We supply stamp shops and office stationers, and they ask us for a text stamp of our own.
We need a self-inking hand stamp that an office worker can use all day without a separate ink pad.

1. Volume: 200,000 a year.
2. It carries the trade's rubber text plate, 58 x 22 mm and 2.3 mm thick. Stamp shops must be able to stick on a customer's plate themselves.
3. It inks the text afresh for every print. The text must meet the paper square, without smearing.
4. It works with one hand. Bringing the text down to the paper may take 20 N at most. A firm print is 50 N. A short push of 120 N in the middle must do no damage, with or without paper underneath.
5. It must not jam when a push of up to 50 N lands 30 mm off centre along its length.
6. It must still print where the paper lies 0.5 mm lower than the surface it stands on.
7. The user must see from the front where the print will land.
8. One charge of ink lasts at least 800 prints. The user renews the ink supply without tools and without touching ink.
9. The user can clean the text without taking the stamp apart. The stamp holds itself ready for this job and for renewing the ink.
10. A sample of the print can be read from above, and the shop can change it.
11. Size at rest: 100 mm long, 45 mm deep and 100 mm high at most. Mass: 80 g at most.
12. Use: indoors, 10 to 35 °C, with water-based ink. It must not slip on a desk or mark it.
13. We are a plastics firm with a toolroom, injection presses, welding, pad printing and assembly benches. Outside suppliers offer stamped and turned metal, springs and wire parts, plating, rubber moulding, die-cutting, foam, film, labels and cartons.

# The design

**What the hand and the paper ask**

1. The plate must touch ink, then paper, in one push. The load cases are a 50 N print, a 120 N push on the middle of the top, a 50 N push 30 mm off centre, and a push with nothing under the plate, where the stamp's own stops take the force. The program's loads, 60 N on the press and 150 N on the window, leave a margin over the first two.

**Where the ink sits**

2. The pad lies face down above the paper, and the plate rests against it face up. A pad beside the plate would need 24 + 22 = 46 mm of depth before any wall, and the limit is 45 mm. End to end they need 59 + 58 = 117 mm, against 100 mm. So the plate has to turn over on its way down.

3. The plate's face is 5.1 mm from the axle it turns on. The axle rests 29.7 mm above the desk and drops 24.6 mm to print. A further 0.7 mm lets the text follow paper that lies low, so the full stroke is 25.3 mm.

**Turning over without touching anything**

4. Each end of the die carrier is a coarse pinion: a 2.5 mm stud and two 5 mm shoulders, all 5.8 mm from the axle. It rolls on a rack of two teeth in the frame. Half a turn takes π x 5.8 = 18.2 mm, which leaves 3.2 mm of straight travel at the pad and 3.2 mm above the paper. A radius of 8 mm would need 25.1 mm, more than the whole drop. A fine-toothed gear would have to find its tooth again after each straight run; here a shoulder simply lands on the rack.

5. During the turn the plate's edge nominally passes about 1.4 mm above the paper and 0.6 mm below the tray; play in the teeth takes up part of both. With the pad 2 mm lower and the same radius, the edge would catch the tray.

6. Above the paper, each stud runs in a 2.7 mm track with a wall on both sides. The play of stud, axle and seat adds up to about 0.27 mm at 5.8 mm, or under 3 degrees of tilt.

**Getting the push to the axle**

7. The hood slides outside the frame and pushes a separate yoke, whose arms run down inside the frame's hollow legs to the axle. The other way is a longer axle through to the hood's end walls. That needs open slots in the legs' visible faces, and raises the lever from axle end to carrier saddle from 21.6 to about 28 mm.

8. The yoke is separate from the hood because the axle enters through a leg's outer face, which the hood then covers.

9. The axle is 2.5 mm hard-drawn steel wire, 72 mm long. At 120 N, if the two saddles took everything, the bending moment is 60 x 21.6 = 1,296 N·mm and the stress 1,296 / 1.53 = 845 MPa. Such wire has a strength of about 1,400 MPa or more, and the carrier's ends take a share.

10. The hood is guided over 28 mm at rest, from ribs near its rim to a post on each leg. With a friction of 0.35 it locks at 28 / (2 x 0.35) = 40 mm off centre. The guide only gets longer as the hood goes down.

**Coming back up**

11. One spring stands between deck and yoke: 0.9 mm wire, 15 mm outside, 6.5 working coils, 55 mm free. Its rate is 80,000 x 0.9⁴ / (8 x 14.1³ x 6.5) = 0.36 N/mm. Fitted at 36.7 mm it gives 6.6 N, and 15.7 N at full stroke. There it is 11.4 mm long, against about 7.7 mm solid.

12. At rest the axle stops under a block on each leg, so the foam doesn't carry the spring. The text goes 0.4 to 0.7 mm into the foam. Its relief is 1.1 mm, so the ground between the letters stays out of the ink.

**Holding still for pad and cleaning**

13. Two buttons in the hood's ends enter notches in the legs at 3 and 12 mm of travel. At 3 mm the plate's face is nominally 2.2 mm below the tray, which can then slide out. At 12 mm the plate has made nearly a quarter turn and faces the open front.

14. Two 45 degree claws on each button hook into the notches' roofs. At 3 mm the spring lifts with 0.36 x 21.3 = 7.7 N, or 3.8 N a button. The button's leaves push it out with an estimated 3 N, so the claws should hold; the margin is slim, and samples must confirm it. A further push on the hood frees them.

15. The pad is foam, 59 x 24 x 5.5 mm, in a 62 mm tray. A finger pushes the tray about 6 mm forward from behind, and its reeded front is then drawn out.

**How each piece is made**

- Frame, hood, yoke, die carrier and pad tray: injection-moulded ABS, which is stiff and stands water-based ink. The frame needs four slides; hood, yoke and carrier need two each. All want draft and even walls.
- Window: dark-tinted polycarbonate from a polished mould, see-through and tough under the palm.
- Lock buttons: acetal, which slides well and has springy leaves. The leaves' roots are rounded.
- Feet: soft TPE, with barbs low enough to strip from the mould.
- Text die: natural rubber, pressed and cured, with sloped relief.
- Pad, index card and die tape: cut with steel-rule dies from foam, card and double-sided PET film.
- Bought: the return spring, and the axle cut from wire with both ends chamfered. Both are plated and baked.

**Order of assembly**

1. Press the feet into the frame.
2. Tape the die to the carrier and slide it in from the front, face up. A shop can also fit a plate later, with the hood held down.
3. Stand the spring on the deck and lower the yoke over it.
4. Hold the yoke 1.5 mm below rest and push the axle in through one leg. Two crush ribs narrow that hole to 2.3 mm, so the axle can't slide back out when it passes the hole in use.
5. Spring the buttons into the hood, then snap the hood over the yoke.
6. Glue the pad into its tray, ink it, lock the hood at 3 mm and slide the tray in.
7. Lay the sample print in the hood and snap the window over it.

**Check against the brief**

1. 200,000 a year: the processes suit it; tooling is not costed.
2. Text plate: met, 58 x 22 x 2.3 mm, held by tape.
3. Fresh ink and a square print: to be tested. The middle of the plate gets an estimated two thirds of the pressure at its ends.
4. One push on the hood does it all, so one hand is enough. 20 N to reach the paper: the spring takes 15.4 N; friction is to be tested. 50 and 120 N: the axle holds by calculation; window, hood, yoke, die carrier and frame are to be tested.
5. 30 mm off centre: by calculation the hood's guide locks only at 40 mm, with an assumed friction of 0.35. The hood also rocks, so one end of the carrier starts its turn first; that it still turns freely is to be tested.
6. Paper 0.5 mm low: the text reaches about 0.65 mm down after play, but the axle bows under load and uses up part of that. How firmly it still prints there is to be tested.
7. View of the print: met. The front is open from the rail at 6.6 mm to the carrier at 23 mm. Seen at 45 degrees, the rail hides only about the front 4 mm of the print's 22 mm.
8. 800 prints: about 1,000 estimated, to be tested. Renewal needs no tools, and the fingers touch only the tray, whose rim stands 0.1 mm proud of the pad; but it relies on the first lock (see 9).
9. Cleaning and holding: met at 12 mm, where the spring lifts with 0.36 x 30.3 = 10.9 N, or 5.5 N a button, against the leaves' estimated 3 N. Button play lets the first lock settle near 2.5 mm, where an estimated 0.5 mm still separates die and tray; this and the claws' hold there are to be tested.
10. Sample print: the shop can change it under the removable window; how well it reads through the dark tint is to be tested.
11. Size and mass: met, 87 x 37 x 91 mm and 66 g, against 100 x 45 x 100 mm and 80 g.
12. Slip and marks: to be tested. 10 to 35 °C: ABS softens only near 90 °C; the ink's flow and drying are to be tested.

Trade-offs I accept:

- At the pad the carrier is held level on one side only, and the foam rights it.
- The hood's drafted ribs make its play across the stamp uneven: an estimated 0.35 mm at rest and 0.12 mm at full stroke.

Still open: the studs stop the carrier's spin. A hard slam may load their roots to an estimated 45 to 60 MPa, and ABS yields at about 40 to 50. The roots must be rounded or the carrier's plastic made stronger, and then the first samples must be slammed.

design.py (build123d, millimetres) builds the pieces and their assembly, and ends with product, the parts list, where each made piece names the folder of its shop programs. Its other words: bodies: what moves as one, the first standing still; joins: how the copies of a body hold; joints: a tree, each at 0 in the pose drawn; after: joints that move first; holds_by: the pair that keeps a setting, or hand, or load; flexible: thin and springy; stops: copies that meet at the end of a range; followers: pushed along until they touch; springs: their two ends; order: each copy with the way it comes from, and how far; show: about six seconds of the product at work; comes_out: pulls right out; pushed: stays until it is moved on; bends: pressed aside as the other moves; limbs: a latch, tab or flap that bends as part of its piece; yearly: how many are made in a year; spec: the ratings, loads, sizes and flows of such a product; aside: pushed off its place meanwhile.

FILE: design.py
"""Self-inking text stamp: pressing the hood rolls the die over from its ink pad onto the paper."""

from functools import cache
from math import cos, pi, radians, sin, tan

from build123d import *


SIDES = (-1, 1)
PLAY = 0.2  # running clearance between mouldings
DRAFT = 0.6
WALL, RIB, ROOT_R, LEAD_IN = 1.6, 1.1, 0.5, 0.4
THROUGH = 120

# Text die and tape: the standard 58 x 22 text plate
DIE_L, DIE_W, DIE_T, DIE_R = 58, 22, 2.3, 1
RELIEF, RELIEF_SLOPE, BORDER = 1.1, 12, 1.4
TEXT_L, TEXT_W, TEXT_PITCH, TEXT_LINES = 46, 2.6, 5.5, 3
TAPE_T = 0.1

# Pad tray and ink pad
TRAY_Z, TRAY_L, TRAY_W, TRAY_H, TRAY_R = 34, 62, 27, 7.5, 1.5
REEDS, REED_PITCH, REED_R, REED_H = 13, 5.1, 5, 0.7
PAD_Z, PAD_L, PAD_W, PAD_T, PAD_R = 34.1, 59, 24, 5.5, 1
INK_Z = PAD_Z + 0.7  # the die's face at rest; the play of tray and axle leaves it 0.4 deep in the pad
SIDE_GUIDE_Y = 12  # the tray runs between two upright faces that reach so far each way
KEY_L, KEY_W, KEY_H = 18, 4, 0.9  # rib under the deck on which the tray's groove stops
PIP_X, PIP_R, PIP_H = 25, 2.5, 0.6  # two detents of the tray
TONGUE_ROOT, TONGUE_L, TONGUE_W, SLIT = 10, 17.5, 5, 1
PUSH_L, PUSH_Y = 16, 15.8  # push boss, flush with the frame's back
FINGER_L, FINGER_Y, FINGER_TOP = 15, 9.5, 45  # notch in the deck above it

# Axle and turning gear
AXLE_D, AXLE_L, AXLE_CHAMFER = 2.5, 72, 0.5  # plain wire, shut in between the legs' outer walls
AXLE_Z, REACH = 29.7, 0.7  # axle at rest, and how far the die can go below the feet
ENTRY_AT = 1.5  # hood travel at which the axle goes in: it never rests there
ENTRY_GAP, ENTRY_RIB = 2.3, 0.4  # two crush ribs in its way in: it is pushed past them, and can't slide back out
STROKE = 2 * AXLE_Z - INK_Z + REACH
BORE = TRACK = AXLE_D + PLAY  # the wire runs in the yoke's eyes and in the legs' slots and tracks
SEAT = AXLE_D + 0.1  # its close seat in the carrier keeps the die level
ROLL_R, STUD_D, SHOULDER_D = 5.8, TRACK - PLAY, 5  # pitch radius and pins of the carrier's pinion
HEEL_L = 3.5  # a shoulder's flat heel lands on the upper tooth when the carrier swings back with the tray out
TOOTH_PITCH = pi * ROLL_R / 2
GUIDE_Z, GUIDE_X, GUIDE_BACK = INK_Z / 2, 27.7, 6.3
STUD_TURN, SHOULDER_TURN = 80, 84  # degrees over which each pin lies on its tooth
BACKLASH = 0.8  # round the studs, so that one end of the carrier may run ahead of the other
LIP_T, LIP_W = 1, 9  # a lip in front of the slot closes the studs' track above the paper

# Frame and feet
FOOT_T, FOOT_LIP, FOOT_EDGE, SEAT_FLARE = 1.8, 0.2, 1, 30
PEG_D, PEG_Y, PEG_H, PEG_BARB = 2, 6.9, 3.2, 0.2
WELL_T, WELL_W, WELL_Z = 3.6, 7.2, 0.9  # room in leg and foot for the yoke's eye at the end of the stroke
LEG_X, LEG_T, LEG_W, LEG_BULGE, LEG_EDGE = 34.6, 6.8, 30, 2.3, 1
HOLLOW_T, HOLLOW_W, HOLLOW_BULGE = 4.5, 24, 1.25
LEG_IN, LEG_OUT = LEG_X - LEG_T / 2, LEG_X + LEG_T / 2
FRAME_W, BOW = 32, 1.2
FRAME_TOP, POST_TOP, POST_W = 50, 56, 10  # a post on each leg lengthens the hood's guide
RAIL_Z, RAIL_TOP, RAIL_T, RAIL_R, RAIL_BLEND = 1.1, 6.6, 2.3, 2, 1
OPENING_TOP = 13.1  # the lip's top: print opening and track flare downward from here
LEDGE_X, LEDGE_T = 29.6, 1.5
STOP_W = 6  # block under each ledge, against which the axle rests
DECK_Z = TRAY_Z + TRAY_H + PLAY
DECK_TOP = DECK_Z + 1.8
DECK_RIB_X, DECK_RIB_T, DECK_RIB_H = 8.7, 1.3, 2.8

# Die carrier, measured from the axle
FACE_Z = INK_Z - DIE_T - TAPE_T - AXLE_Z
CARRIER_L, CARRIER_W, SKIRT_L, SKIRT_Z = 58.6, 24, 54, -2.3
KEEL_Y, KEEL_T, KEEL_END, KEEL_MID = 2.2, 1.4, -4.2, -6.7
PLATEN_Z, POCKETS = 1.5, 4
SADDLE_X, AXLE_BOW = 13, 0.2  # the axle presses on two saddles, and bows so far before it bears at the ends
STUD_END = LEG_IN - 2 * PLAY
STUD_TIP = -ROLL_R - 0.5  # the studs' posts hang a little below the keel's ends

# Hood, window and index card
HOOD_ROWS = (26, 84.4, 37), (58.5, 82.6, 36.4), (91, 78.5, 35.8)  # height, length, width
HOOD_BULGE, HOOD_CORNER, HOOD_EDGE = 2.5, 6.5, 6
HOOD_T = 1.4
HEIGHT, ARCH_R = 90.8, 150
RIM_Z, RIM_R, RIM_EDGE = 26.5, 75, 0.6
CUTOUT_L, CUTOUT_TOP, CUTOUT_R = 65, 47.5, 1.5  # the same at the back
GUIDE_T, GUIDE_LAND, GUIDE_PLAY = 0.9, 0.3, 0.15  # guide ribs, their flat crests, and their play a side
CORNER_RIB = 36.6, 12.5  # the slanted ribs at the corners are also the seats of the buttons' leaves
WINDOW_X, WINDOW_T, SEAM = 32.2, 1.3, 0.1
WINDOW_SWEEP = (-31.8, 76.1), (7, 82.5), (32, 80)  # lower edge: left, crown, right; the same at the back
WINDOW_CORNERS = 5.5, 3.5
NAIL_R, NAIL_Z = 10, 80  # nail notch under the window's back edge
CARD_Z, CARD_L, CARD_W, CARD_T, CARD_R = 86.1, DIE_L, DIE_W, 0.3, 1
RECESS = WINDOW_T + SEAM
TAB_X, TAB_Y, TAB_W, TAB_T = WINDOW_X - 0.8, 8, 3, 1.1  # the window's snaps
BARB, BARB_BACK, BARB_L = 0.5, 0.7, 2  # their barbs slope at 35 degrees behind, so that they let go
CATCH_Z, CATCH_T = 78, 1.3  # cross ribs
HOOK_W, HOOK_T, HOOK_BARB, HOOK_LAND, HOOK_L = 8, 1.2, 0.7, 0.4, 2.4  # the hood's snaps on the yoke

# Yoke and return spring
YOKE_TOP, YOKE_W, YOKE_H, YOKE_END_H, YOKE_T, YOKE_CHAMFER = 82, 19, 10, 5.4, 1.8, 1
HOOK_Z = YOKE_TOP - YOKE_H - PLAY
ARM_W, ARM_T, EYE_R = 7.5, 3.5, 3  # width and thickness at the top
ARM_OUT = 36.1
SPRING_D, SPRING_WIRE, SPRING_COILS, SPRING_FREE = 15, 0.9, 6.5, 55
SPRING_FITTED = YOKE_TOP - YOKE_T - DECK_TOP
SPIGOT_D, SPIGOT_T, SPIGOT_H = 12.8, 1.2, 4

# Lock buttons
BUTTON_Z, BUTTON_D, BUTTON_L, BUTTON_DOME, BUTTON_EDGE = 38.5, 7, 3.6, 0.6, 0.4  # the same at the right end
FLANGE_W, FLANGE_FOOT, FLANGE_T, FLANGE_GAP = 10.4, 1.2, 0.9, 1.3  # the gap runs on the hood's end rib
NUB_Y, NUB_W, NUB_L, NUB_H, NUB_TOP = 4.2, 2, 1.1, 2.3, 4.4
CLAW_NECK, CLAW_L, CLAW_H = 0.3, 0.35, 0.35  # a claw on each nub hooks into a groove in the notch's roof
NOTCH_IN, NOTCH_OUT, NOTCH_H, NOTCH_DEPTH, RAMP_ANGLE = 2.6, 9.5, 3.9, 2.4, 55  # nub and notch have a sloped foot
LEAF_ROOT, LEAF_TIP = (1.8, -7.3), (12.8, 0)  # the leaves' middle line, across and up from the button's axis
LEAF_ROOT_W, LEAF_TIP_W, LEAF_T, LEAF_R = 4, 1.6, 1, 39  # their curve takes the tips 0.4 into their seats, as preload
LEAF_FILLET = 1  # between leaf and neck
LOCK_TRAVEL = NUB_L + PLAY
LOCK_AT = 3, 12  # hood travel for changing the pad and for cleaning the die
PINCH_AT = LOCK_AT[0] + 0.5  # here the claws pass under the notches' upper edges, in or out


def cushion(length, width, end_bulge, side_bulge, corner):
    """An outline of four arcs with round corners."""
    x, y = length / 2 - end_bulge, width / 2 - side_bulge
    with BuildSketch() as plan:
        with BuildLine():
            for s in SIDES:
                ThreePointArc((s * x, -y), (s * length / 2, 0), (s * x, y))
                ThreePointArc((-x, s * y), (0, s * width / 2), (x, s * y))
        make_face()
        fillet(plan.vertices(), corner)
    return plan.sketch


def leg_plan(grow=0):
    return cushion(LEG_T + 2 * grow, LEG_W + 2 * grow, LEG_BULGE, 0.2, LEG_EDGE + grow)


def legs_plan(grow=0):
    with BuildSketch() as plan:
        with GridLocations(2 * LEG_X, 0, 2, 1):
            add(leg_plan(grow))
    return plan.sketch


def deck_plan(grow=0):
    """The bowed outline between the middles of the legs."""
    y = FRAME_W / 2 + grow
    with BuildSketch() as plan:
        with BuildLine():
            for s in SIDES:
                ThreePointArc((-LEG_X, s * (y - BOW)), (0, s * y), (LEG_X, s * (y - BOW)))
                Line((s * LEG_X, BOW - y), (s * LEG_X, y - BOW))
        make_face()
    return plan.sketch


def plate(length, width, thickness, corner, taper=0):
    with BuildPart() as flat:
        with BuildSketch():
            RectangleRounded(length, width, corner)
        extrude(amount=thickness, taper=taper)
    return flat.part


def drafted(face, depth, angle=DRAFT):
    """A prism that hangs from a level face and narrows by that angle."""
    with BuildPart() as prism:
        extrude(face, depth, dir=(0, 0, -1))
        draft(prism.faces() - prism.faces().filter_by(Plane.XY), Plane.XY.offset(face.vertices()[0].Z), -angle)
    return prism.part


def spigot():
    """The ring that centres an end of the spring."""
    with BuildPart() as ring:
        with BuildSketch(Plane.XZ):
            with Locations(((SPIGOT_D - SPIGOT_T) / 2, SPIGOT_H / 2)):
                Trapezoid(SPIGOT_T, SPIGOT_H, 89)
        revolve(axis=Axis.Z)
    return ring.part


def leg_hollow():
    """The right leg's three hollows. The middle one guides the yoke's arm, and has the slot for the axle."""
    slot_end = AXLE_Z - STROKE + PLAY / 2
    flare = (FRAME_TOP - slot_end) * sin(radians(DRAFT))
    with BuildPart() as hollow:
        with BuildSketch(Plane((LEG_X, 0, POST_TOP)), mode=Mode.PRIVATE) as plan:
            add(cushion(HOLLOW_T, HOLLOW_W, HOLLOW_BULGE, 0.1, 0.7))
            Rectangle(HOLLOW_T, ARM_W + 2 * (PLAY + RIB), mode=Mode.SUBTRACT)
            Rectangle(HOLLOW_T, ARM_W + 2 * PLAY)
        add([drafted(face, POST_TOP - FOOT_T - WALL) for face in plan.sketch.faces()])
        with BuildSketch(Plane.YZ.offset(LEG_IN - SEAM)):
            Polygon((-TRACK / 2, slot_end), (TRACK / 2, slot_end), (TRACK / 2 + flare, FRAME_TOP), (-TRACK / 2 - flare, FRAME_TOP), align=None)
            with Locations((0, slot_end)):
                Circle(TRACK / 2)
        extrude(amount=LEG_T / 2)
    return hollow.part


def flank(room_d, turn):
    """Three points of the cycloidal tooth flank that leaves a pin of the pinion that room over that turn."""
    r = room_d / 2
    return [(ROLL_R * cos(t) + r * sin(t / 2), ROLL_R * (t - sin(t)) + r * cos(t / 2)) for t in map(radians, (0, 0.55 * turn, turn))]


def turning_guide():
    """A rack of two teeth, a rail above it, and below it a track of two walls that holds the die level as it lands."""
    inner = flank(STUD_D + BACKLASH, STUD_TURN)
    outer = [(y, TOOTH_PITCH - z) for y, z in flank(SHOULDER_D + PLAY, SHOULDER_TURN)]
    wall, lip = TRACK / 2, LEDGE_X + PLAY
    with BuildPart() as guide:
        with BuildSketch(Plane.XY.offset(OPENING_TOP), mode=Mode.PRIVATE) as track:
            Polygon((LEDGE_X, wall), (LEG_X, wall), (LEG_X, GUIDE_BACK), (LEDGE_X, GUIDE_BACK), align=None)
            Polygon((lip, -wall), (lip, -wall - LIP_T), (LEG_X, -wall - LIP_T - LIP_W), (LEG_X, -wall), align=None)
        add([drafted(face, OPENING_TOP - FOOT_T) for face in track.sketch.faces()])
        extrude(track.sketch.faces().sort_by(Axis.Y)[-1], TRAY_Z - LEDGE_T / 2 - OPENING_TOP)
        with BuildSketch(Plane((LEDGE_X, 0, GUIDE_Z), x_dir=(0, 1, 0), z_dir=(1, 0, 0))):
            (y, z), mouth = inner[2], GUIDE_Z - OPENING_TOP
            Polygon((wall, -mouth), (y, -z), (GUIDE_BACK, -z), (GUIDE_BACK, z), (y, z), (wall, mouth), align=None)
        extrude(amount=LEG_IN - LEDGE_X, mode=Mode.SUBTRACT)
        with BuildSketch(Plane((GUIDE_X, 0, GUIDE_Z), x_dir=(0, 1, 0), z_dir=(1, 0, 0))):
            with BuildLine():
                ThreePointArc(inner)
                ThreePointArc(outer)
                Line(inner[2], outer[2])
                Polyline(inner[0], (GUIDE_BACK, inner[0][1]), (GUIDE_BACK, outer[0][1]), outer[0])
            make_face()
            mirror(about=Plane.XZ)
        extrude(amount=LEG_X - GUIDE_X)
    return guide.part


def claw(length):
    """The claw of a nub, or the groove for it: points inward and up from the leg's face."""
    return [(0, 0), (CLAW_NECK, 0), (CLAW_NECK + CLAW_L, CLAW_H), (length - CLAW_H, CLAW_H), (length, 0)]


def lock_cuts(outline, out):
    """That outline, cut across the right leg on both sides and at both heights of the lock."""
    with BuildPart() as cuts:
        with BuildSketch(Plane.XZ.offset(NOTCH_IN)):
            with Locations([(LEG_OUT, BUTTON_Z + NUB_TOP - travel) for travel in LOCK_AT]):
                Polygon(*[(-x, z) for x, z in outline], align=None)
        extrude(amount=out - NOTCH_IN)
        mirror(about=Plane.XZ)
    return cuts.part


def notches():
    return lock_cuts([(0, 0), (NOTCH_DEPTH, 0), (NOTCH_DEPTH, NOTCH_DEPTH * tan(radians(RAMP_ANGLE)) - NOTCH_H), (0, -NOTCH_H)], NOTCH_OUT)


def claw_grooves():
    """They run out sideways, where the leg's face curves away."""
    return lock_cuts([*claw(LOCK_TRAVEL), (0, -LOCK_TRAVEL)], FRAME_W)


def finger_notch():
    """Room for the finger that pushes the tray out from behind."""
    with BuildPart() as notch:
        with BuildSketch(Plane((0, FINGER_Y, TRAY_Z), x_dir=(1, 0, 0), z_dir=(0, -1, 0))):
            RectangleRounded(FINGER_L, FINGER_TOP - TRAY_Z, TRAY_R, align=(Align.CENTER, Align.MIN))
        extrude(amount=FINGER_Y - FRAME_W / 2 - 1, taper=-1)
    return notch.part


def print_opening():
    with BuildSketch(Plane.XY.offset(OPENING_TOP)) as opening:
        add(deck_plan(-RAIL_T))
        add(legs_plan(), mode=Mode.SUBTRACT)
    return drafted(opening.sketch, OPENING_TOP, -1)


def tongue_slits():
    """The slits that free two springy tongues in the deck."""
    with BuildPart() as slits:
        with BuildSketch(Plane((TONGUE_ROOT, 0, DECK_TOP))):
            Rectangle(TONGUE_L + SLIT, TONGUE_W + 2 * SLIT, align=(Align.MIN, Align.CENTER))
            Rectangle(TONGUE_L, TONGUE_W, align=(Align.MIN, Align.CENTER), mode=Mode.SUBTRACT)
        extrude(amount=DECK_Z - DECK_TOP)
        mirror(about=Plane.YZ)
    return slits.part


def make_frame():
    with BuildPart() as frame:
        # Two legs blend into a bowed base, of which the print opening leaves two rails
        with BuildSketch(Plane.XY.offset(RAIL_Z)):
            add(deck_plan())
        extrude(amount=RAIL_TOP - RAIL_Z)
        fillet(frame.edges().filter_by(GeomType.CIRCLE).group_by(Axis.Z)[-1], RAIL_R)
        with BuildSketch(Plane.XY.offset(FOOT_T)):
            add(legs_plan())
        extrude(amount=FRAME_TOP - FOOT_T)
        fillet(frame.edges(Select.NEW).filter_by_position(Axis.Z, FOOT_T + 1, RAIL_TOP + 1), RAIL_BLEND)
        chamfer(frame.edges().group_by(Axis.Z)[-1], LEAD_IN)
        add(print_opening(), mode=Mode.SUBTRACT)
        with BuildSketch(Plane.XY.offset(FOOT_T)):
            add(legs_plan(FOOT_LIP + SEAM))
        extrude(amount=-FOOT_T, taper=-SEAT_FLARE, mode=Mode.SUBTRACT)
        # A post on each leg, for the hood's end rib to run on
        with BuildPart() as posts:
            with BuildSketch(Plane.XY.offset(FRAME_TOP - LEAD_IN)):
                add(legs_plan())
                Rectangle(THROUGH, POST_W, mode=Mode.INTERSECT)
                Rectangle(2 * LEG_X, THROUGH, mode=Mode.SUBTRACT)
            extrude(amount=POST_TOP - FRAME_TOP + LEAD_IN)
            chamfer(posts.edges().filter_by(GeomType.CIRCLE).group_by(Axis.Z)[-1], LEAD_IN)
        # Turning guides, the tray's ledges and side guides, and the axle's stops
        with BuildPart():
            add(turning_guide())
            for z, half in (TRAY_Z - LEDGE_T, TRAY_W / 2), (AXLE_Z + AXLE_D / 2, STOP_W / 2):
                with BuildSketch(Plane.XZ):
                    Polygon((LEDGE_X, z), (LEG_X, z), (LEG_X, TRAY_Z), (LEDGE_X, TRAY_Z), align=None)
                extrude(amount=half, both=True, taper=DRAFT)
            with BuildSketch(Plane.XY.offset(TRAY_Z - PLAY)):
                x = LEG_IN + SIDE_GUIDE_Y * tan(radians(DRAFT))
                Polygon((LEG_IN, 0), (LEG_X, 0), (LEG_X, LEG_W / 2 - 1), (x, SIDE_GUIDE_Y), align=None)
                mirror(about=Plane.XZ)
            extrude(amount=TRAY_H + 3 * PLAY)
            mirror(about=Plane.YZ)
        # Deck with a rim, the tray's stop rib, and the spring's spigot between two ribs
        with BuildPart():
            with BuildSketch(Plane.XZ):
                with Locations((0, DECK_Z)):
                    Rectangle(THROUGH, FRAME_TOP, align=(Align.CENTER, Align.MIN))
            extrude(amount=FRAME_W, both=True, taper=DRAFT)
            extrude(deck_plan(), FRAME_TOP, mode=Mode.INTERSECT)
        with BuildSketch(Plane.XY.offset(FRAME_TOP)):
            add(deck_plan(-WALL))
            add(legs_plan(-0.15), mode=Mode.SUBTRACT)
        extrude(amount=DECK_TOP - FRAME_TOP, taper=DRAFT, mode=Mode.SUBTRACT)
        fillet(frame.edges(Select.LAST).group_by(Axis.Z)[0], ROOT_R)
        with BuildSketch(Plane.XZ):
            with Locations((0, DECK_Z)):
                Rectangle(KEY_W, 2 * KEY_H)
        extrude(amount=KEY_L / 2, both=True, taper=DRAFT)
        with Locations((0, 0, DECK_TOP)):
            add(spigot())
        with BuildSketch(Plane.XY.offset(DECK_TOP)):
            with GridLocations(2 * DECK_RIB_X, 0, 2, 1):
                Rectangle(DECK_RIB_T, FRAME_W - WALL)
        extrude(amount=DECK_RIB_H, taper=DRAFT)
        add(finger_notch(), mode=Mode.SUBTRACT)
        # Springy tongues whose pips click into the tray
        add(tongue_slits(), mode=Mode.SUBTRACT)
        with BuildPart():
            with Locations([(s * PIP_X, 0, DECK_Z - PIP_H + PIP_R) for s in SIDES]):
                Sphere(PIP_R, rotation=(90, 0, 0))
            split(bisect_by=Plane.XY.offset(DECK_Z + PLAY), keep=Keep.BOTTOM)
        for cut in leg_hollow(), notches(), claw_grooves():
            add([cut, cut.mirror(Plane.YZ)], mode=Mode.SUBTRACT)
        # The axle's way in, half way between its rest and the first lock, narrowed by two ribs
        with BuildSketch(Plane.YZ.offset(-LEG_X)):
            with Locations((0, AXLE_Z - ENTRY_AT)):
                Circle(BORE / 2)
                Rectangle(BORE, ENTRY_RIB, mode=Mode.SUBTRACT)
                Rectangle(ENTRY_GAP, ENTRY_RIB)
        extrude(amount=-LEG_T, mode=Mode.SUBTRACT)
        # Floors of the legs: holes for the foot's pegs and for the eye of the yoke
        with Locations(Location((0, 0, FOOT_T), (180, 0, 0))), GridLocations(2 * LEG_X, 2 * PEG_Y, 2, 2):
            CounterSinkHole(PEG_D / 2, PEG_D / 2 + LEAD_IN, WALL)
        with BuildSketch():
            with GridLocations(2 * LEG_X, 0, 2, 1):
                RectangleRounded(WELL_T, WELL_W, ROOT_R)
        extrude(amount=FOOT_T + WALL, mode=Mode.SUBTRACT)
        # The legs' edges and top corners are eased to clear the hood's taper at full stroke
        with BuildSketch([Plane.YZ.offset(s * LEG_X) for s in SIDES]):
            y = LEG_W / 2
            Polygon((y + PLAY, 2 * RIM_Z - FRAME_TOP), (y + PLAY, FRAME_TOP), (y - PLAY, FRAME_TOP), align=None)
            mirror(about=Plane.YZ)
        extrude(amount=WALL, both=True, mode=Mode.SUBTRACT)
        add(Pos(0, 0, -STROKE) * hood_form(HOOD_T + 2 * PLAY), mode=Mode.INTERSECT)
    return frame.part


def make_foot():
    r = PEG_D / 2
    with BuildPart() as foot:
        extrude(leg_plan(FOOT_LIP), FOOT_T)
        fillet(foot.edges().group_by(Axis.Z)[0], FOOT_EDGE)
        with BuildSketch(Plane.XY.offset(FOOT_T)):
            RectangleRounded(WELL_T, WELL_W, ROOT_R)
        extrude(amount=WELL_Z - FOOT_T, taper=3, mode=Mode.SUBTRACT)
        # Two pegs with a low, sloped barb that pops through the floor of the leg
        with BuildSketch(Plane((0, PEG_Y, FOOT_T), x_dir=(1, 0, 0), z_dir=(0, -1, 0))):
            Polygon((0, 0), (r, 0), (r, WALL), (r + PEG_BARB, WALL + 2 * PEG_BARB), (r - PEG_BARB, PEG_H), (0, PEG_H), align=None)
        peg = revolve(axis=Axis((0, PEG_Y, 0), (0, 0, 1)))
        mirror(peg, about=Plane.XZ)
    return foot.part


@cache
def hood_form(inset=0):
    """The hood's outer body, or the body that lies so far inside it."""
    with BuildPart() as form:
        for z, length, width in HOOD_ROWS:
            with BuildSketch(Plane.XY.offset(z)):
                add(cushion(length, width, HOOD_BULGE, BOW, HOOD_CORNER))
                if inset:
                    offset(amount=-inset)
        loft()
        with Locations((0, 0, HEIGHT - ARCH_R)):
            Cylinder(ARCH_R - inset, THROUGH, rotation=(90, 0, 0), mode=Mode.INTERSECT)
        fillet(form.faces().sort_by(Axis.Z)[-1].edges(), HOOD_EDGE - inset)
    return form.part

def window_zone(grow=0):
    """The window's swept outline, carried across the hood."""
    with BuildPart() as zone:
        with BuildSketch(Plane.XZ) as outline:
            with BuildLine():
                ThreePointArc(WINDOW_SWEEP)
                Polyline(WINDOW_SWEEP[2], (WINDOW_X, HEIGHT + 1), (-WINDOW_X, HEIGHT + 1), WINDOW_SWEEP[0])
            make_face()
            for corner, radius in zip(WINDOW_SWEEP[::2], WINDOW_CORNERS):
                fillet(outline.vertices().sort_by_distance(corner)[0], radius)
            if grow:
                offset(amount=grow)
        extrude(amount=THROUGH / 2, both=True)
    return zone.part


def recess_zone(grow):
    """The window's outline, with the nail notch at the back."""
    with BuildPart() as zone:
        add(window_zone(grow))
        with Locations((0, FRAME_W / 2, NAIL_Z + NAIL_R)):
            Cylinder(NAIL_R + grow, FRAME_W / 2, rotation=(90, 0, 0))
    return zone.part


def card_pocket(grow=0):
    return Pos(0, 0, CARD_Z - grow) * plate(CARD_L + 2 * (PLAY + grow), CARD_W + 2 * (PLAY + grow), HEIGHT - CARD_Z, CARD_R + grow, -2)


def hood_room(wall):
    """The inside of the hood, which steps in behind the window's recess and under the card."""
    with BuildPart() as room:
        add(hood_form(wall))
        add(recess_zone(wall) - hood_form(wall + RECESS), mode=Mode.SUBTRACT)
        add(card_pocket(wall), mode=Mode.SUBTRACT)
    return room.part


def hood_underside(grow=0):
    """What lies under the hood's curved rim and in its two cut-outs."""
    with BuildPart() as under:
        with BuildSketch(Plane.YZ):
            Rectangle(THROUGH, 2 * CUTOUT_TOP)
            with Locations((0, RIM_Z + RIM_R)):
                Circle(RIM_R - grow, mode=Mode.SUBTRACT)
        extrude(amount=THROUGH, both=True)
        with BuildSketch(Plane.XZ) as cutout:
            with Locations((0, RIM_Z - 1)):
                Trapezoid(CUTOUT_L + 2 * grow, CUTOUT_TOP + grow - RIM_Z + 1, 90 - DRAFT, align=(Align.CENTER, Align.MIN))
            fillet(cutout.vertices().group_by(Axis.Y)[-1], CUTOUT_R + grow)
        extrude(amount=THROUGH / 2, both=True)
    return under.part


def hood_ribs():
    """Guide ribs, cross ribs that centre the yoke and catch the window, and two hooks under the yoke."""
    with BuildPart() as ribs:
        for start, way, length in (((*CORNER_RIB, RIM_Z), 45, 4), ((LEG_OUT + 2 * GUIDE_PLAY, 0, BUTTON_Z), 0, 4),
                                   ((LEG_X, LEG_W / 2 + GUIDE_PLAY + PLAY, RIM_Z), 90, 2)):
            with BuildSketch(Location(start, (0, 0, way))):
                Polygon((0, -GUIDE_LAND / 2), (LEAD_IN, -GUIDE_T / 2), (length, -GUIDE_T / 2),
                        (length, GUIDE_T / 2), (WALL, GUIDE_T / 2), (0, GUIDE_LAND / 2), align=None)
            extrude(amount=HEIGHT - start[2], taper=-0.5)
        mirror(about=Plane.XZ)
        mirror(about=Plane.YZ)
        # The ribs at the ends and corners run parallel to the legs
        for top, width in (FRAME_TOP, LEG_W - 1), (POST_TOP, POST_W):
            with BuildSketch():
                add(legs_plan(GUIDE_PLAY))
                Rectangle(THROUGH, width, mode=Mode.INTERSECT)
            extrude(amount=top + STROKE + 3 * PLAY, mode=Mode.SUBTRACT)
        with BuildSketch(Plane.XY.offset(CATCH_Z)):
            with GridLocations(2 * (WINDOW_X + PLAY) + CATCH_T, 0, 2, 1):
                Rectangle(CATCH_T, 2 * TAB_Y + TAB_W + 2)
        extrude(amount=HEIGHT - CATCH_Z, taper=-DRAFT)
        with BuildSketch(Plane.XY.offset(YOKE_TOP)):
            Rectangle(2 * WINDOW_X + 2 * CATCH_T + 1, ARM_W)
        extrude(amount=CATCH_Z - YOKE_TOP, taper=-20, mode=Mode.SUBTRACT)
        with BuildPart():
            y, z = YOKE_W / 2, HOOK_Z
            with BuildSketch(Plane.YZ):
                Polygon((y, HEIGHT), (y, z), (y - HOOK_BARB, z), (y - HOOK_BARB, z - HOOK_LAND), (y + HOOK_T - HOOK_LAND, z - HOOK_L),
                        (y + HOOK_T, z - HOOK_L), (y + WALL, HEIGHT), align=None)
                mirror(about=Plane.YZ)
            extrude(amount=HOOK_W, both=True)
            with BuildSketch(Plane.XY.offset(z - HOOK_L)):
                Rectangle(HOOK_W, THROUGH)
            extrude(amount=HEIGHT, taper=-DRAFT, mode=Mode.INTERSECT)
    return ribs.part


def hook_slots():
    """An opening in the hood's top over the barb of each hook."""
    with BuildPart() as slots:
        with BuildSketch(Plane.XY.offset(HOOK_Z)):
            with GridLocations(0, YOKE_W + SEAM - WALL, 1, 2):
                Rectangle(HOOK_W + 1, WALL)
        extrude(amount=HEIGHT - HOOK_Z, taper=-1)
    return slots.part


def make_hood():
    with BuildPart() as hood:
        add(hood_form())
        add(hood_underside(), mode=Mode.SUBTRACT)
        fillet(hood.edges(Select.NEW), RIM_EDGE)
        for cut in hood_room(HOOD_T) - hood_ribs(), recess_zone(SEAM) - hood_form(RECESS), card_pocket(), hook_slots():
            add(cut, mode=Mode.SUBTRACT)
        # Slots for the window's tabs; the buttons' holes run through the wall and the foot of the end rib
        with BuildSketch(Plane.XY.offset(CATCH_Z)):
            with GridLocations(2 * TAB_X, 2 * TAB_Y, 2, 2):
                Rectangle(2 * TAB_T, TAB_W + 1)
        extrude(amount=HEIGHT - CATCH_Z, taper=DRAFT, mode=Mode.SUBTRACT)
        with Locations((0, 0, BUTTON_Z)):
            Cylinder((BUTTON_D + PLAY) / 2, THROUGH, rotation=(0, 90, 0), mode=Mode.SUBTRACT)
    return hood.part


def make_window():
    x, z = WINDOW_X + PLAY, CATCH_Z + SEAM
    with BuildPart() as window:
        with BuildSketch([Plane.XZ.offset(s * TAB_Y) for s in SIDES]):
            Polygon((x - TAB_T - 3 * PLAY, HEIGHT), (x - TAB_T, z - BARB_L), (x - SEAM, z - BARB_L), (x + BARB, z - BARB_BACK - PLAY),
                    (x + BARB, z - BARB_BACK), (x, z), (x - 2 * PLAY, HEIGHT), align=None)
            mirror(about=Plane.YZ)
        extrude(amount=TAB_W / 2, both=True)
        add(hood_form(WINDOW_T / 2), mode=Mode.INTERSECT)
        add((hood_form() & window_zone()) - hood_form(WINDOW_T))
    return window.part


def make_index_card():
    return plate(CARD_L, CARD_W, CARD_T, CARD_R)


def make_yoke():
    end, neck, drop = ARM_OUT + 1, ARM_OUT - ARM_T, YOKE_TOP - AXLE_Z
    with BuildPart() as yoke:
        # Bridge: a channel that is widest and deepest round the spring
        with BuildSketch():
            Polygon((0, 0), (end, 0), (end, ARM_W / 2), (neck, ARM_W / 2), (HOOK_W, YOKE_W / 2), (0, YOKE_W / 2), align=None)
            mirror(about=Plane.XZ)
            mirror(about=Plane.YZ)
        extrude(amount=-YOKE_H, taper=DRAFT)
        with BuildSketch(Plane.XY.offset(-YOKE_T)):
            Polygon((0, 0), (neck, 0), (neck, ARM_W / 2 - WALL), (HOOK_W, YOKE_W / 2 - WALL), (0, YOKE_W / 2 - WALL), align=None)
            mirror(about=Plane.XZ)
            mirror(about=Plane.YZ)
        extrude(amount=-YOKE_H, taper=-DRAFT, mode=Mode.SUBTRACT)
        fillet(yoke.edges(Select.LAST).group_by(Axis.Z)[-1], ROOT_R)
        with BuildSketch(Plane.XZ):
            Polygon((HOOK_W, -YOKE_H), (end, -YOKE_H), (end, -YOKE_END_H), align=None)
            mirror(about=Plane.YZ)
        extrude(amount=YOKE_W, both=True, mode=Mode.SUBTRACT)
        with Locations(Location((0, 0, -YOKE_T), (180, 0, 0))):
            add(spigot())
        # Arms that fill the legs' middle hollows, each with a countersunk eye for the axle
        with BuildPart() as arm:
            with BuildSketch(Plane((neck, 0, 0))):
                Rectangle(end - neck, ARM_W, align=(Align.MIN, Align.CENTER))
            extrude(amount=-drop - EYE_R, taper=DRAFT)
            fillet(arm.edges().filter_by(Axis.X).group_by(Axis.Z)[0], EYE_R)
            mirror(about=Plane.YZ)
        Box(2 * ARM_OUT, THROUGH, THROUGH, mode=Mode.INTERSECT)
        with Locations([Location((s * ARM_OUT, 0, -drop), (0, s * 90, 0)) for s in SIDES]):
            CounterSinkHole(BORE / 2, BORE / 2 + LEAD_IN, ARM_T)
        chamfer(yoke.faces().sort_by(Axis.Z)[-1].edges(), YOKE_CHAMFER)
    return yoke.part


def carrier_bore():
    """The axle's hole in the carrier's right end: countersunk, and oval toward the platen."""
    with BuildPart() as bore:
        for x, grow in (SKIRT_L / 2 - WALL - PLAY, 0), (SKIRT_L / 2 - LEAD_IN, 0), (SKIRT_L / 2, LEAD_IN), (STUD_END, LEAD_IN):
            with BuildSketch(Plane.YZ.offset(x)):
                with Locations((0, AXLE_BOW / 2 - grow)):
                    SlotCenterToCenter(AXLE_BOW, SEAT + 2 * grow, rotation=90)
        loft(ruled=True)
    return bore.part


def make_die_carrier():
    end, skirt = CARRIER_L / 2, SKIRT_L / 2
    pitch, depth = (SKIRT_L - 2 * WALL + RIB) / POCKETS, PLATEN_Z + ROLL_R + STUD_D
    with BuildPart() as carrier:
        # Platen whose ends overhang a hollow skirt
        with BuildSketch(Plane.XY.offset(FACE_Z)):
            Rectangle(CARRIER_L, CARRIER_W)
        extrude(amount=SKIRT_Z - FACE_Z, taper=1)
        with BuildSketch(Plane.XZ):
            Polygon((skirt, 0), (skirt, SKIRT_Z), (end, SKIRT_Z), (end, FACE_Z - RIB), align=None)
            mirror(about=Plane.YZ)
        extrude(amount=CARRIER_W, both=True, mode=Mode.SUBTRACT)
        with BuildSketch(Plane.XY.offset(SKIRT_Z)):
            with GridLocations(pitch, 0, POCKETS, 1):
                RectangleRounded(pitch - RIB, CARRIER_W - 2 * WALL, 2 * ROOT_R)
        extrude(amount=PLATEN_Z - SKIRT_Z, taper=1, mode=Mode.SUBTRACT)
        fillet(carrier.edges(Select.LAST).group_by(Axis.Z)[-1], ROOT_R)
        # Bowed keel with a post at each end, split by a channel for the axle
        with BuildPart():
            with BuildSketch(Plane.XZ):
                with BuildLine():
                    bow = ThreePointArc((-skirt, KEEL_END), (0, KEEL_MID), (skirt, KEEL_END))
                    Polyline(bow @ 1, (skirt, FACE_Z), (-skirt, FACE_Z), bow @ 0)
                make_face()
            extrude(amount=CARRIER_W, both=True)
            with BuildSketch(Plane.YZ):
                Polygon((-STUD_D / 2, -ROLL_R), (STUD_D / 2, -ROLL_R), (KEEL_Y, 0), (-KEEL_Y, 0), align=None)
                with Locations((0, -ROLL_R)):
                    Circle(STUD_D / 2)
            extrude(amount=skirt, both=True)
            with BuildSketch(Plane.XY.offset(PLATEN_Z)):
                Rectangle(CARRIER_L, 2 * KEEL_Y + KEEL_T)
            extrude(amount=-depth, taper=DRAFT, mode=Mode.INTERSECT)
        with BuildSketch(Plane.XY.offset(PLATEN_Z)):
            Rectangle(SKIRT_L - 2 * WALL, 2 * KEEL_Y - KEEL_T)
        extrude(amount=-depth, taper=-DRAFT, mode=Mode.SUBTRACT)
        with Locations([(s * SADDLE_X, 0, SEAT / 2) for s in SIDES]):
            Box(2 * RIB, 2 * KEEL_Y, FACE_Z - SEAT / 2, align=(Align.CENTER, Align.CENTER, Align.MIN))
        # At each end a pinion of two heeled shoulders and a flat-tipped stud, which also runs in the track
        with BuildPart():
            with BuildSketch(Plane.YZ.offset(skirt)):
                with Locations((ROLL_R, 0)):
                    for inset, mode in (0, Mode.ADD), (KEEL_T, Mode.SUBTRACT):
                        Circle(SHOULDER_D / 2 - inset, mode=mode)
                        Rectangle(HEEL_L - inset, SHOULDER_D - 2 * inset, align=(Align.MIN, Align.CENTER), mode=mode)
                mirror(about=Plane.YZ)
            extrude(amount=end - skirt - SEAM)
            with BuildSketch(Plane.YZ.offset(skirt)):
                with Locations((0, -ROLL_R)):
                    Circle(STUD_D / 2)
            extrude(amount=STUD_END - skirt)
            mirror(about=Plane.YZ)
        with BuildSketch(Plane.XY.offset(STUD_TIP)):
            with GridLocations(CARRIER_L, 0, 2, 1):
                Circle(ROLL_R)
        extrude(amount=-STUD_D, mode=Mode.SUBTRACT)
        add([carrier_bore(), carrier_bore().mirror(Plane.YZ)], mode=Mode.SUBTRACT)
    return carrier.part


def make_text_die():
    with BuildPart() as die:
        with BuildSketch():
            RectangleRounded(DIE_L, DIE_W, DIE_R)
        extrude(amount=DIE_T, taper=3)
        with BuildSketch(Plane.XY.offset(DIE_T)):
            RectangleRounded(DIE_L - 2 * BORDER, DIE_W - 2 * BORDER, DIE_R)
        extrude(amount=-RELIEF, taper=RELIEF_SLOPE, mode=Mode.SUBTRACT)
        with BuildSketch(Plane.XY.offset(DIE_T - RELIEF)):
            with GridLocations(0, TEXT_PITCH, 1, TEXT_LINES):
                RectangleRounded(TEXT_L, TEXT_W, DIE_R)
        extrude(amount=RELIEF, taper=RELIEF_SLOPE)
    return die.part


def make_die_tape():
    return plate(DIE_L, DIE_W, TAPE_T, DIE_R)


def make_pad_tray():
    with BuildPart() as tray:
        with BuildSketch():
            with Locations((0, REED_R - REED_H - TRAY_W / 2)), GridLocations(REED_PITCH, 0, REEDS, 1):
                Circle(REED_R)
            Rectangle(TRAY_L, THROUGH, mode=Mode.INTERSECT)
            with Locations((0, REED_H)):
                RectangleRounded(TRAY_L, TRAY_W - 2 * REED_H, TRAY_R)
            RectangleRounded(PUSH_L, PUSH_Y, TRAY_R, align=(Align.CENTER, Align.MIN))
        extrude(amount=TRAY_H, taper=DRAFT)
        # Wells for the pad and in the push boss
        with BuildSketch():
            RectangleRounded(PAD_L + PLAY, PAD_W + PLAY, PAD_R)
        extrude(amount=PAD_Z + PAD_T - TRAY_Z, taper=DRAFT, mode=Mode.SUBTRACT)
        fillet(tray.edges(Select.LAST).group_by(Axis.Z)[-1], ROOT_R)
        with BuildSketch(Plane((0, (PAD_W / 2 + PUSH_Y) / 2, 0))):
            Rectangle(PUSH_L - 2 * WALL, PUSH_Y - PAD_W / 2 - 2 * RIB)
        extrude(amount=PAD_Z + PAD_T - TRAY_Z, taper=DRAFT, mode=Mode.SUBTRACT)
        # A groove that stops on the deck's rib, and dimples for its pips
        with Locations((0, -KEY_L / 2, TRAY_H - KEY_H)):
            Box(KEY_W + 1, TRAY_W, KEY_H, align=(Align.CENTER, Align.MIN, Align.MIN), mode=Mode.SUBTRACT)
        with Locations([(s * PIP_X, 0, DECK_Z - TRAY_Z - PIP_H + PIP_R) for s in SIDES]):
            Sphere(PIP_R + SEAM, rotation=(90, 0, 0), mode=Mode.SUBTRACT)
    return tray.part


def make_ink_pad():
    return plate(PAD_L, PAD_W, PAD_T, PAD_R)


def make_lock_button():
    with BuildPart() as button:
        with BuildSketch(Plane.XZ) as head:
            with BuildLine():
                side = Polyline((0, BUTTON_L + BUTTON_DOME), (0, 0), (BUTTON_D / 2, 0), (BUTTON_D / 2, BUTTON_L))
                TangentArc(side @ 0, side @ 1, tangent=(1, 0))
            make_face()
            fillet(head.vertices().sort_by_distance(side @ 1)[0], BUTTON_EDGE)
        revolve(axis=Axis.Z)
        with BuildSketch():
            with Locations((0, FLANGE_FOOT)):
                Rectangle(FLANGE_W, NUB_TOP - FLANGE_FOOT, align=(Align.CENTER, Align.MIN))
            Rectangle(FLANGE_GAP, 2 * NUB_TOP, mode=Mode.SUBTRACT)
        extrude(amount=FLANGE_T)
        # Two curved leaves on a neck: they hold the button in the hood, and push it out
        with BuildPart():
            with BuildSketch() as leaves:
                (x0, y0), (x1, y1) = LEAF_ROOT, LEAF_TIP
                Polygon((0, 0), (0, y0 - LEAF_ROOT_W / 2), (x0, y0 - LEAF_ROOT_W / 2), (x1, y1 - LEAF_TIP_W / 2),
                        (x1, y1 + LEAF_TIP_W / 2), (x0, y0 + LEAF_ROOT_W / 2), (x0, 0), align=None)
                fillet(leaves.vertices().sort_by_distance((x0, y0 + LEAF_ROOT_W / 2))[0], LEAF_FILLET)
                mirror(about=Plane.YZ)
            extrude(amount=BUTTON_L, both=True)
            with BuildSketch(Plane.XZ):
                with Locations((0, SEAM - LEAF_R)):
                    Circle(LEAF_R + LEAF_T)
                    Circle(LEAF_R, mode=Mode.SUBTRACT)
            extrude(amount=THROUGH, both=True, mode=Mode.INTERSECT)
        with BuildSketch():
            Circle(BUTTON_D / 2 - WALL)
        extrude(amount=BUTTON_L + BUTTON_DOME - WALL, taper=2, mode=Mode.SUBTRACT)
        # Two nubs: a claw that holds against the leaves, and a ramp that lets go
        with BuildSketch([Plane.YZ.offset(s * NUB_Y) for s in SIDES]):
            Polygon(*[(NUB_TOP + y, -z) for z, y in claw(NUB_L)],
                    (NUB_TOP - NUB_H + NUB_L * tan(radians(RAMP_ANGLE)), -NUB_L), (NUB_TOP - NUB_H, 0), align=None)
        extrude(amount=NUB_W / 2, both=True)
    return button.part


def make_axle():
    with BuildPart() as axle:
        Cylinder(AXLE_D / 2, AXLE_L, rotation=(0, 90, 0))
        chamfer(axle.edges().filter_by(GeomType.CIRCLE), AXLE_CHAMFER)
    return axle.part


def make_return_spring():
    with BuildPart() as spring:
        with BuildSketch():
            Circle(SPRING_D / 2)
            Circle(SPRING_D / 2 - SPRING_WIRE, mode=Mode.SUBTRACT)
        extrude(amount=SPRING_FITTED)
    return spring.part


if __name__ == "__main__":
    foot, button = make_foot(), make_lock_button()
    assembly = Compound(children=[
        Location() * make_frame(),  # Frame-1
        *[Location((s * LEG_X, 0, 0)) * foot for s in SIDES],  # Foot
        Location() * make_hood(),  # Hood-1
        Location() * make_window(),  # Window-1
        Location((0, 0, CARD_Z)) * make_index_card(),  # Index card-1
        *[Location((s * (LEG_OUT + LOCK_TRAVEL), 0, BUTTON_Z), (90, s * 90, 0)) * button for s in SIDES],  # Lock button
        Location((0, 0, YOKE_TOP)) * make_yoke(),  # Yoke-1
        Location((0, 0, DECK_TOP)) * make_return_spring(),  # Return spring-1
        Location((0, 0, AXLE_Z)) * make_axle(),  # Axle-1
        Location((0, 0, AXLE_Z)) * make_die_carrier(),  # Die carrier-1
        Location((0, 0, AXLE_Z + FACE_Z)) * make_die_tape(),  # Die tape-1
        Location((0, 0, INK_Z - DIE_T)) * make_text_die(),  # Text die-1
        Location((0, 0, TRAY_Z)) * make_pad_tray(),  # Pad tray-1
        Location((0, 0, PAD_Z)) * make_ink_pad(),  # Ink pad-1
    ])

DETENTS = ("left detent", -1), ("right detent", 1)

product = {
    "name": "Self-inking text stamp 58 x 22",
    "yearly": 200000,
    "pieces": {
        "Frame": {"folder": "frame", "material": "ABS", "finish": "#c9c6c1 plastic"},
        "Foot": {"folder": "foot", "material": "TPE", "finish": "black rubber"},
        "Hood": {"folder": "hood", "material": "ABS", "finish": "#1b1c20 plastic"},
        "Window": {"folder": "window", "material": "PC", "finish": "#17161a clear plastic"},
        "Index card": {"folder": "index_card", "material": "card", "finish": "white card"},
        "Lock button": {"folder": "lock_button", "material": "acetal (POM)", "finish": "#c0281e plastic", "flexible": True},  # in its two leaves
        "Yoke": {"folder": "yoke", "material": "ABS", "finish": "#1b1c20 plastic"},
        "Return spring": {"folder": "return_spring", "material": "spring steel", "finish": "zinc steel"},
        "Axle": {"folder": "axle", "material": "spring steel", "finish": "zinc steel"},  # hard-drawn wire
        "Die carrier": {"folder": "die_carrier", "material": "ABS", "finish": "#1b1c20 plastic"},
        "Die tape": {"folder": "die_tape", "material": "PET", "finish": "clear"},
        "Text die": {"folder": "text_die", "material": "rubber NR", "finish": "black rubber"},
        "Pad tray": {"folder": "pad_tray", "material": "ABS", "finish": "#1b1c20 plastic"},
        "Ink pad": {"folder": "ink_pad", "material": "foam", "finish": "black foam"},
    },
    "bodies": {
        "frame": ["Frame-1", "Foot-1", "Foot-2", "Return spring-1"],
        "hood": ["Hood-1", "Window-1", "Index card-1", "Yoke-1", "Axle-1"],
        "carrier": ["Die carrier-1", "Die tape-1", "Text die-1"],
        "left button": ["Lock button-1"],
        "right button": ["Lock button-2"],
        "tray": ["Pad tray-1", "Ink pad-1"],
    },
    "joins": [
        ["Foot-1", "Frame-1", "snap"],
        ["Foot-2", "Frame-1", "snap"],
        ["Hood-1", "Yoke-1", "snap"],
        ["Window-1", "Hood-1", "snap"],
        ["Die tape-1", "Die carrier-1", "glue"],  # the tape is self-adhesive on both faces
        ["Text die-1", "Die tape-1", "glue"],
        ["Ink pad-1", "Pad tray-1", "glue"],
    ],
    "joints": [
        {"name": "press", "type": "slide", "on": "frame", "moves": "hood", "at": [0, 0, AXLE_Z], "axis": [0, 0, -1], "range": [0, STROKE]},
        {"name": "turn", "type": "hinge", "on": "hood", "moves": "carrier", "at": [0, 0, AXLE_Z], "axis": [1, 0, 0], "range": [0, 180]},
        # The return spring keeps the nubs hooked in the notches; a further push unhooks them, and the leaves throw the buttons out.
        # They also go into the lower notches, at the second travel of LOCK_AT
        {"name": "left lock", "type": "slide", "on": "hood", "moves": "left button", "at": [-LEG_OUT, 0, BUTTON_Z], "axis": [1, 0, 0],
         "range": [0, LOCK_TRAVEL], "after": {"press": PINCH_AT}, "holds_by": ["Lock button-1", "Frame-1"]},
        {"name": "right lock", "type": "slide", "on": "hood", "moves": "right button", "at": [LEG_OUT, 0, BUTTON_Z], "axis": [-1, 0, 0],
         "range": [0, LOCK_TRAVEL], "after": {"press": PINCH_AT}, "holds_by": ["Lock button-2", "Frame-1"]},
        {"name": "pad change", "type": "slide", "on": "frame", "moves": "tray", "at": [0, 0, TRAY_Z + TRAY_H / 2], "axis": [0, -1, 0],
         "range": [0, FRAME_W], "after": {"press": LOCK_AT[0]}, "comes_out": True, "holds_by": ["Frame-1", "Pad tray-1"]},
    ],
    "limbs": [{"name": name, "of": "Frame-1", "at": [s * TONGUE_ROOT, 0, (DECK_Z + DECK_TOP) / 2], "axis": [0, -s, 0], "range": [0, 2],
               "box": [[x, k * (TONGUE_W + SLIT) / 2, z] for x, k, z in zip(sorted((s * TONGUE_ROOT, s * (TONGUE_ROOT + TONGUE_L + SLIT / 2))),
                                                                           SIDES, (DECK_Z - 1, DECK_TOP + 1))]} for name, s in DETENTS],

    "followers": [
        {"joint": "turn", "between": ["Die carrier-1", "Frame-1"], "pushed": True},
        *[{"joint": name, "between": [name, "Pad tray-1"], "toward": -1} for name, _ in DETENTS],
    ],
    "bends": [["Lock button-1", "Hood-1"], ["Lock button-2", "Hood-1"]],  # the corner ribs bend the leaves as a button goes in
    "stops": [
        {"joint": "press", "at": 0, "between": ["Axle-1", "Frame-1"]},
        {"joint": "press", "at": STROKE, "between": ["Axle-1", "Frame-1"]},  # on a desk the die meets the paper first
        {"joint": "pad change", "at": 0, "between": ["Pad tray-1", "Frame-1"]},
        *[{"joint": joint, "at": at, "between": [copy, other]}
          for joint, copy in (("left lock", "Lock button-1"), ("right lock", "Lock button-2"))
          for at, other in ((0, "Hood-1"), (LOCK_TRAVEL, "Frame-1"))],
    ],
    "springs": [{"copy": "Return spring-1", "from": ["frame", [0, 0, DECK_TOP]], "to": ["hood", [0, 0, YOKE_TOP - YOKE_T]]}],
    "order": [
        {"put": ["Frame-1"]},
        {"put": ["Foot-1", "Foot-2"], "from": [0, 0, -1], "travel": 10},
        {"group": "die", "steps": [
            {"put": ["Die carrier-1"]},
            {"put": ["Die tape-1"], "from": [0, 0, 1], "travel": 10},
            {"put": ["Text die-1"], "from": [0, 0, 1], "travel": 10}]},
        {"put": ["@die"], "from": [0, -1, 0], "travel": 40},
        {"put": ["Return spring-1"], "from": [0, 0, 1], "travel": 20},
        {"put": ["Yoke-1"], "from": [0, 0, 1], "travel": 60},
        {"put": ["Axle-1"], "from": [-1, 0, 0], "travel": 80, "aside": {copy: [0, 0, ENTRY_AT] for copy in ("Frame-1", "Foot-1", "Foot-2")}},
        {"group": "cover", "steps": [
            {"put": ["Hood-1"]},
            {"put": ["Lock button-1"], "path": [[3, 0, 0], [0, 0, -25]]},
            {"put": ["Lock button-2"], "path": [[-3, 0, 0], [0, 0, -25]]}]},
        {"put": ["@cover"], "from": [0, 0, 1], "travel": 60},
        {"group": "pad", "steps": [
            {"put": ["Pad tray-1"]},
            {"put": ["Ink pad-1"], "from": [0, 0, -1], "travel": 15}]},
        {"put": ["@pad"], "from": [0, -1, 0], "travel": 40, "aside": {copy: [0, 0, -LOCK_AT[0]] for copy in (
            "Hood-1", "Lock button-1", "Lock button-2", "Yoke-1", "Axle-1", "Die carrier-1", "Die tape-1", "Text die-1")}},
        {"put": ["Index card-1"], "from": [0, 0, 1], "travel": 15},
        {"put": ["Window-1"], "from": [0, 0, 1], "travel": 25},
    ],
    "spec": {
        "size": [87, 37, 91],
        "grams": 66,
        "work": [{"drive": "press", "by": "hand", "out": "turn", "travel": 180}],
        "loads": [{"joint": "press", "newtons": 60}, {"on": "Window-1", "newtons": 150, "way": [0, 0, -1]}],  # both last a moment only
    },
    "show": [
        {"move": {"press": STROKE - REACH}, "seconds": 3.5, "steady": True},
        {"move": {"press": PINCH_AT}, "seconds": 3, "steady": True},
        {"move": {"left lock": LOCK_TRAVEL, "right lock": LOCK_TRAVEL}, "seconds": 0.25},
        {"move": {"press": LOCK_AT[0]}, "seconds": 0.15},
        {"move": {"pad change": TRAY_W * 2 / 3}, "seconds": 0.5},
        {"move": {"pad change": 0}, "seconds": 0.5},
        {"move": {"press": PINCH_AT}, "seconds": 0.15},
        {"move": {"left lock": 0, "right lock": 0}, "seconds": 0.15},
        {"move": {"press": 0}, "seconds": 0.6, "steady": True},
    ],
}
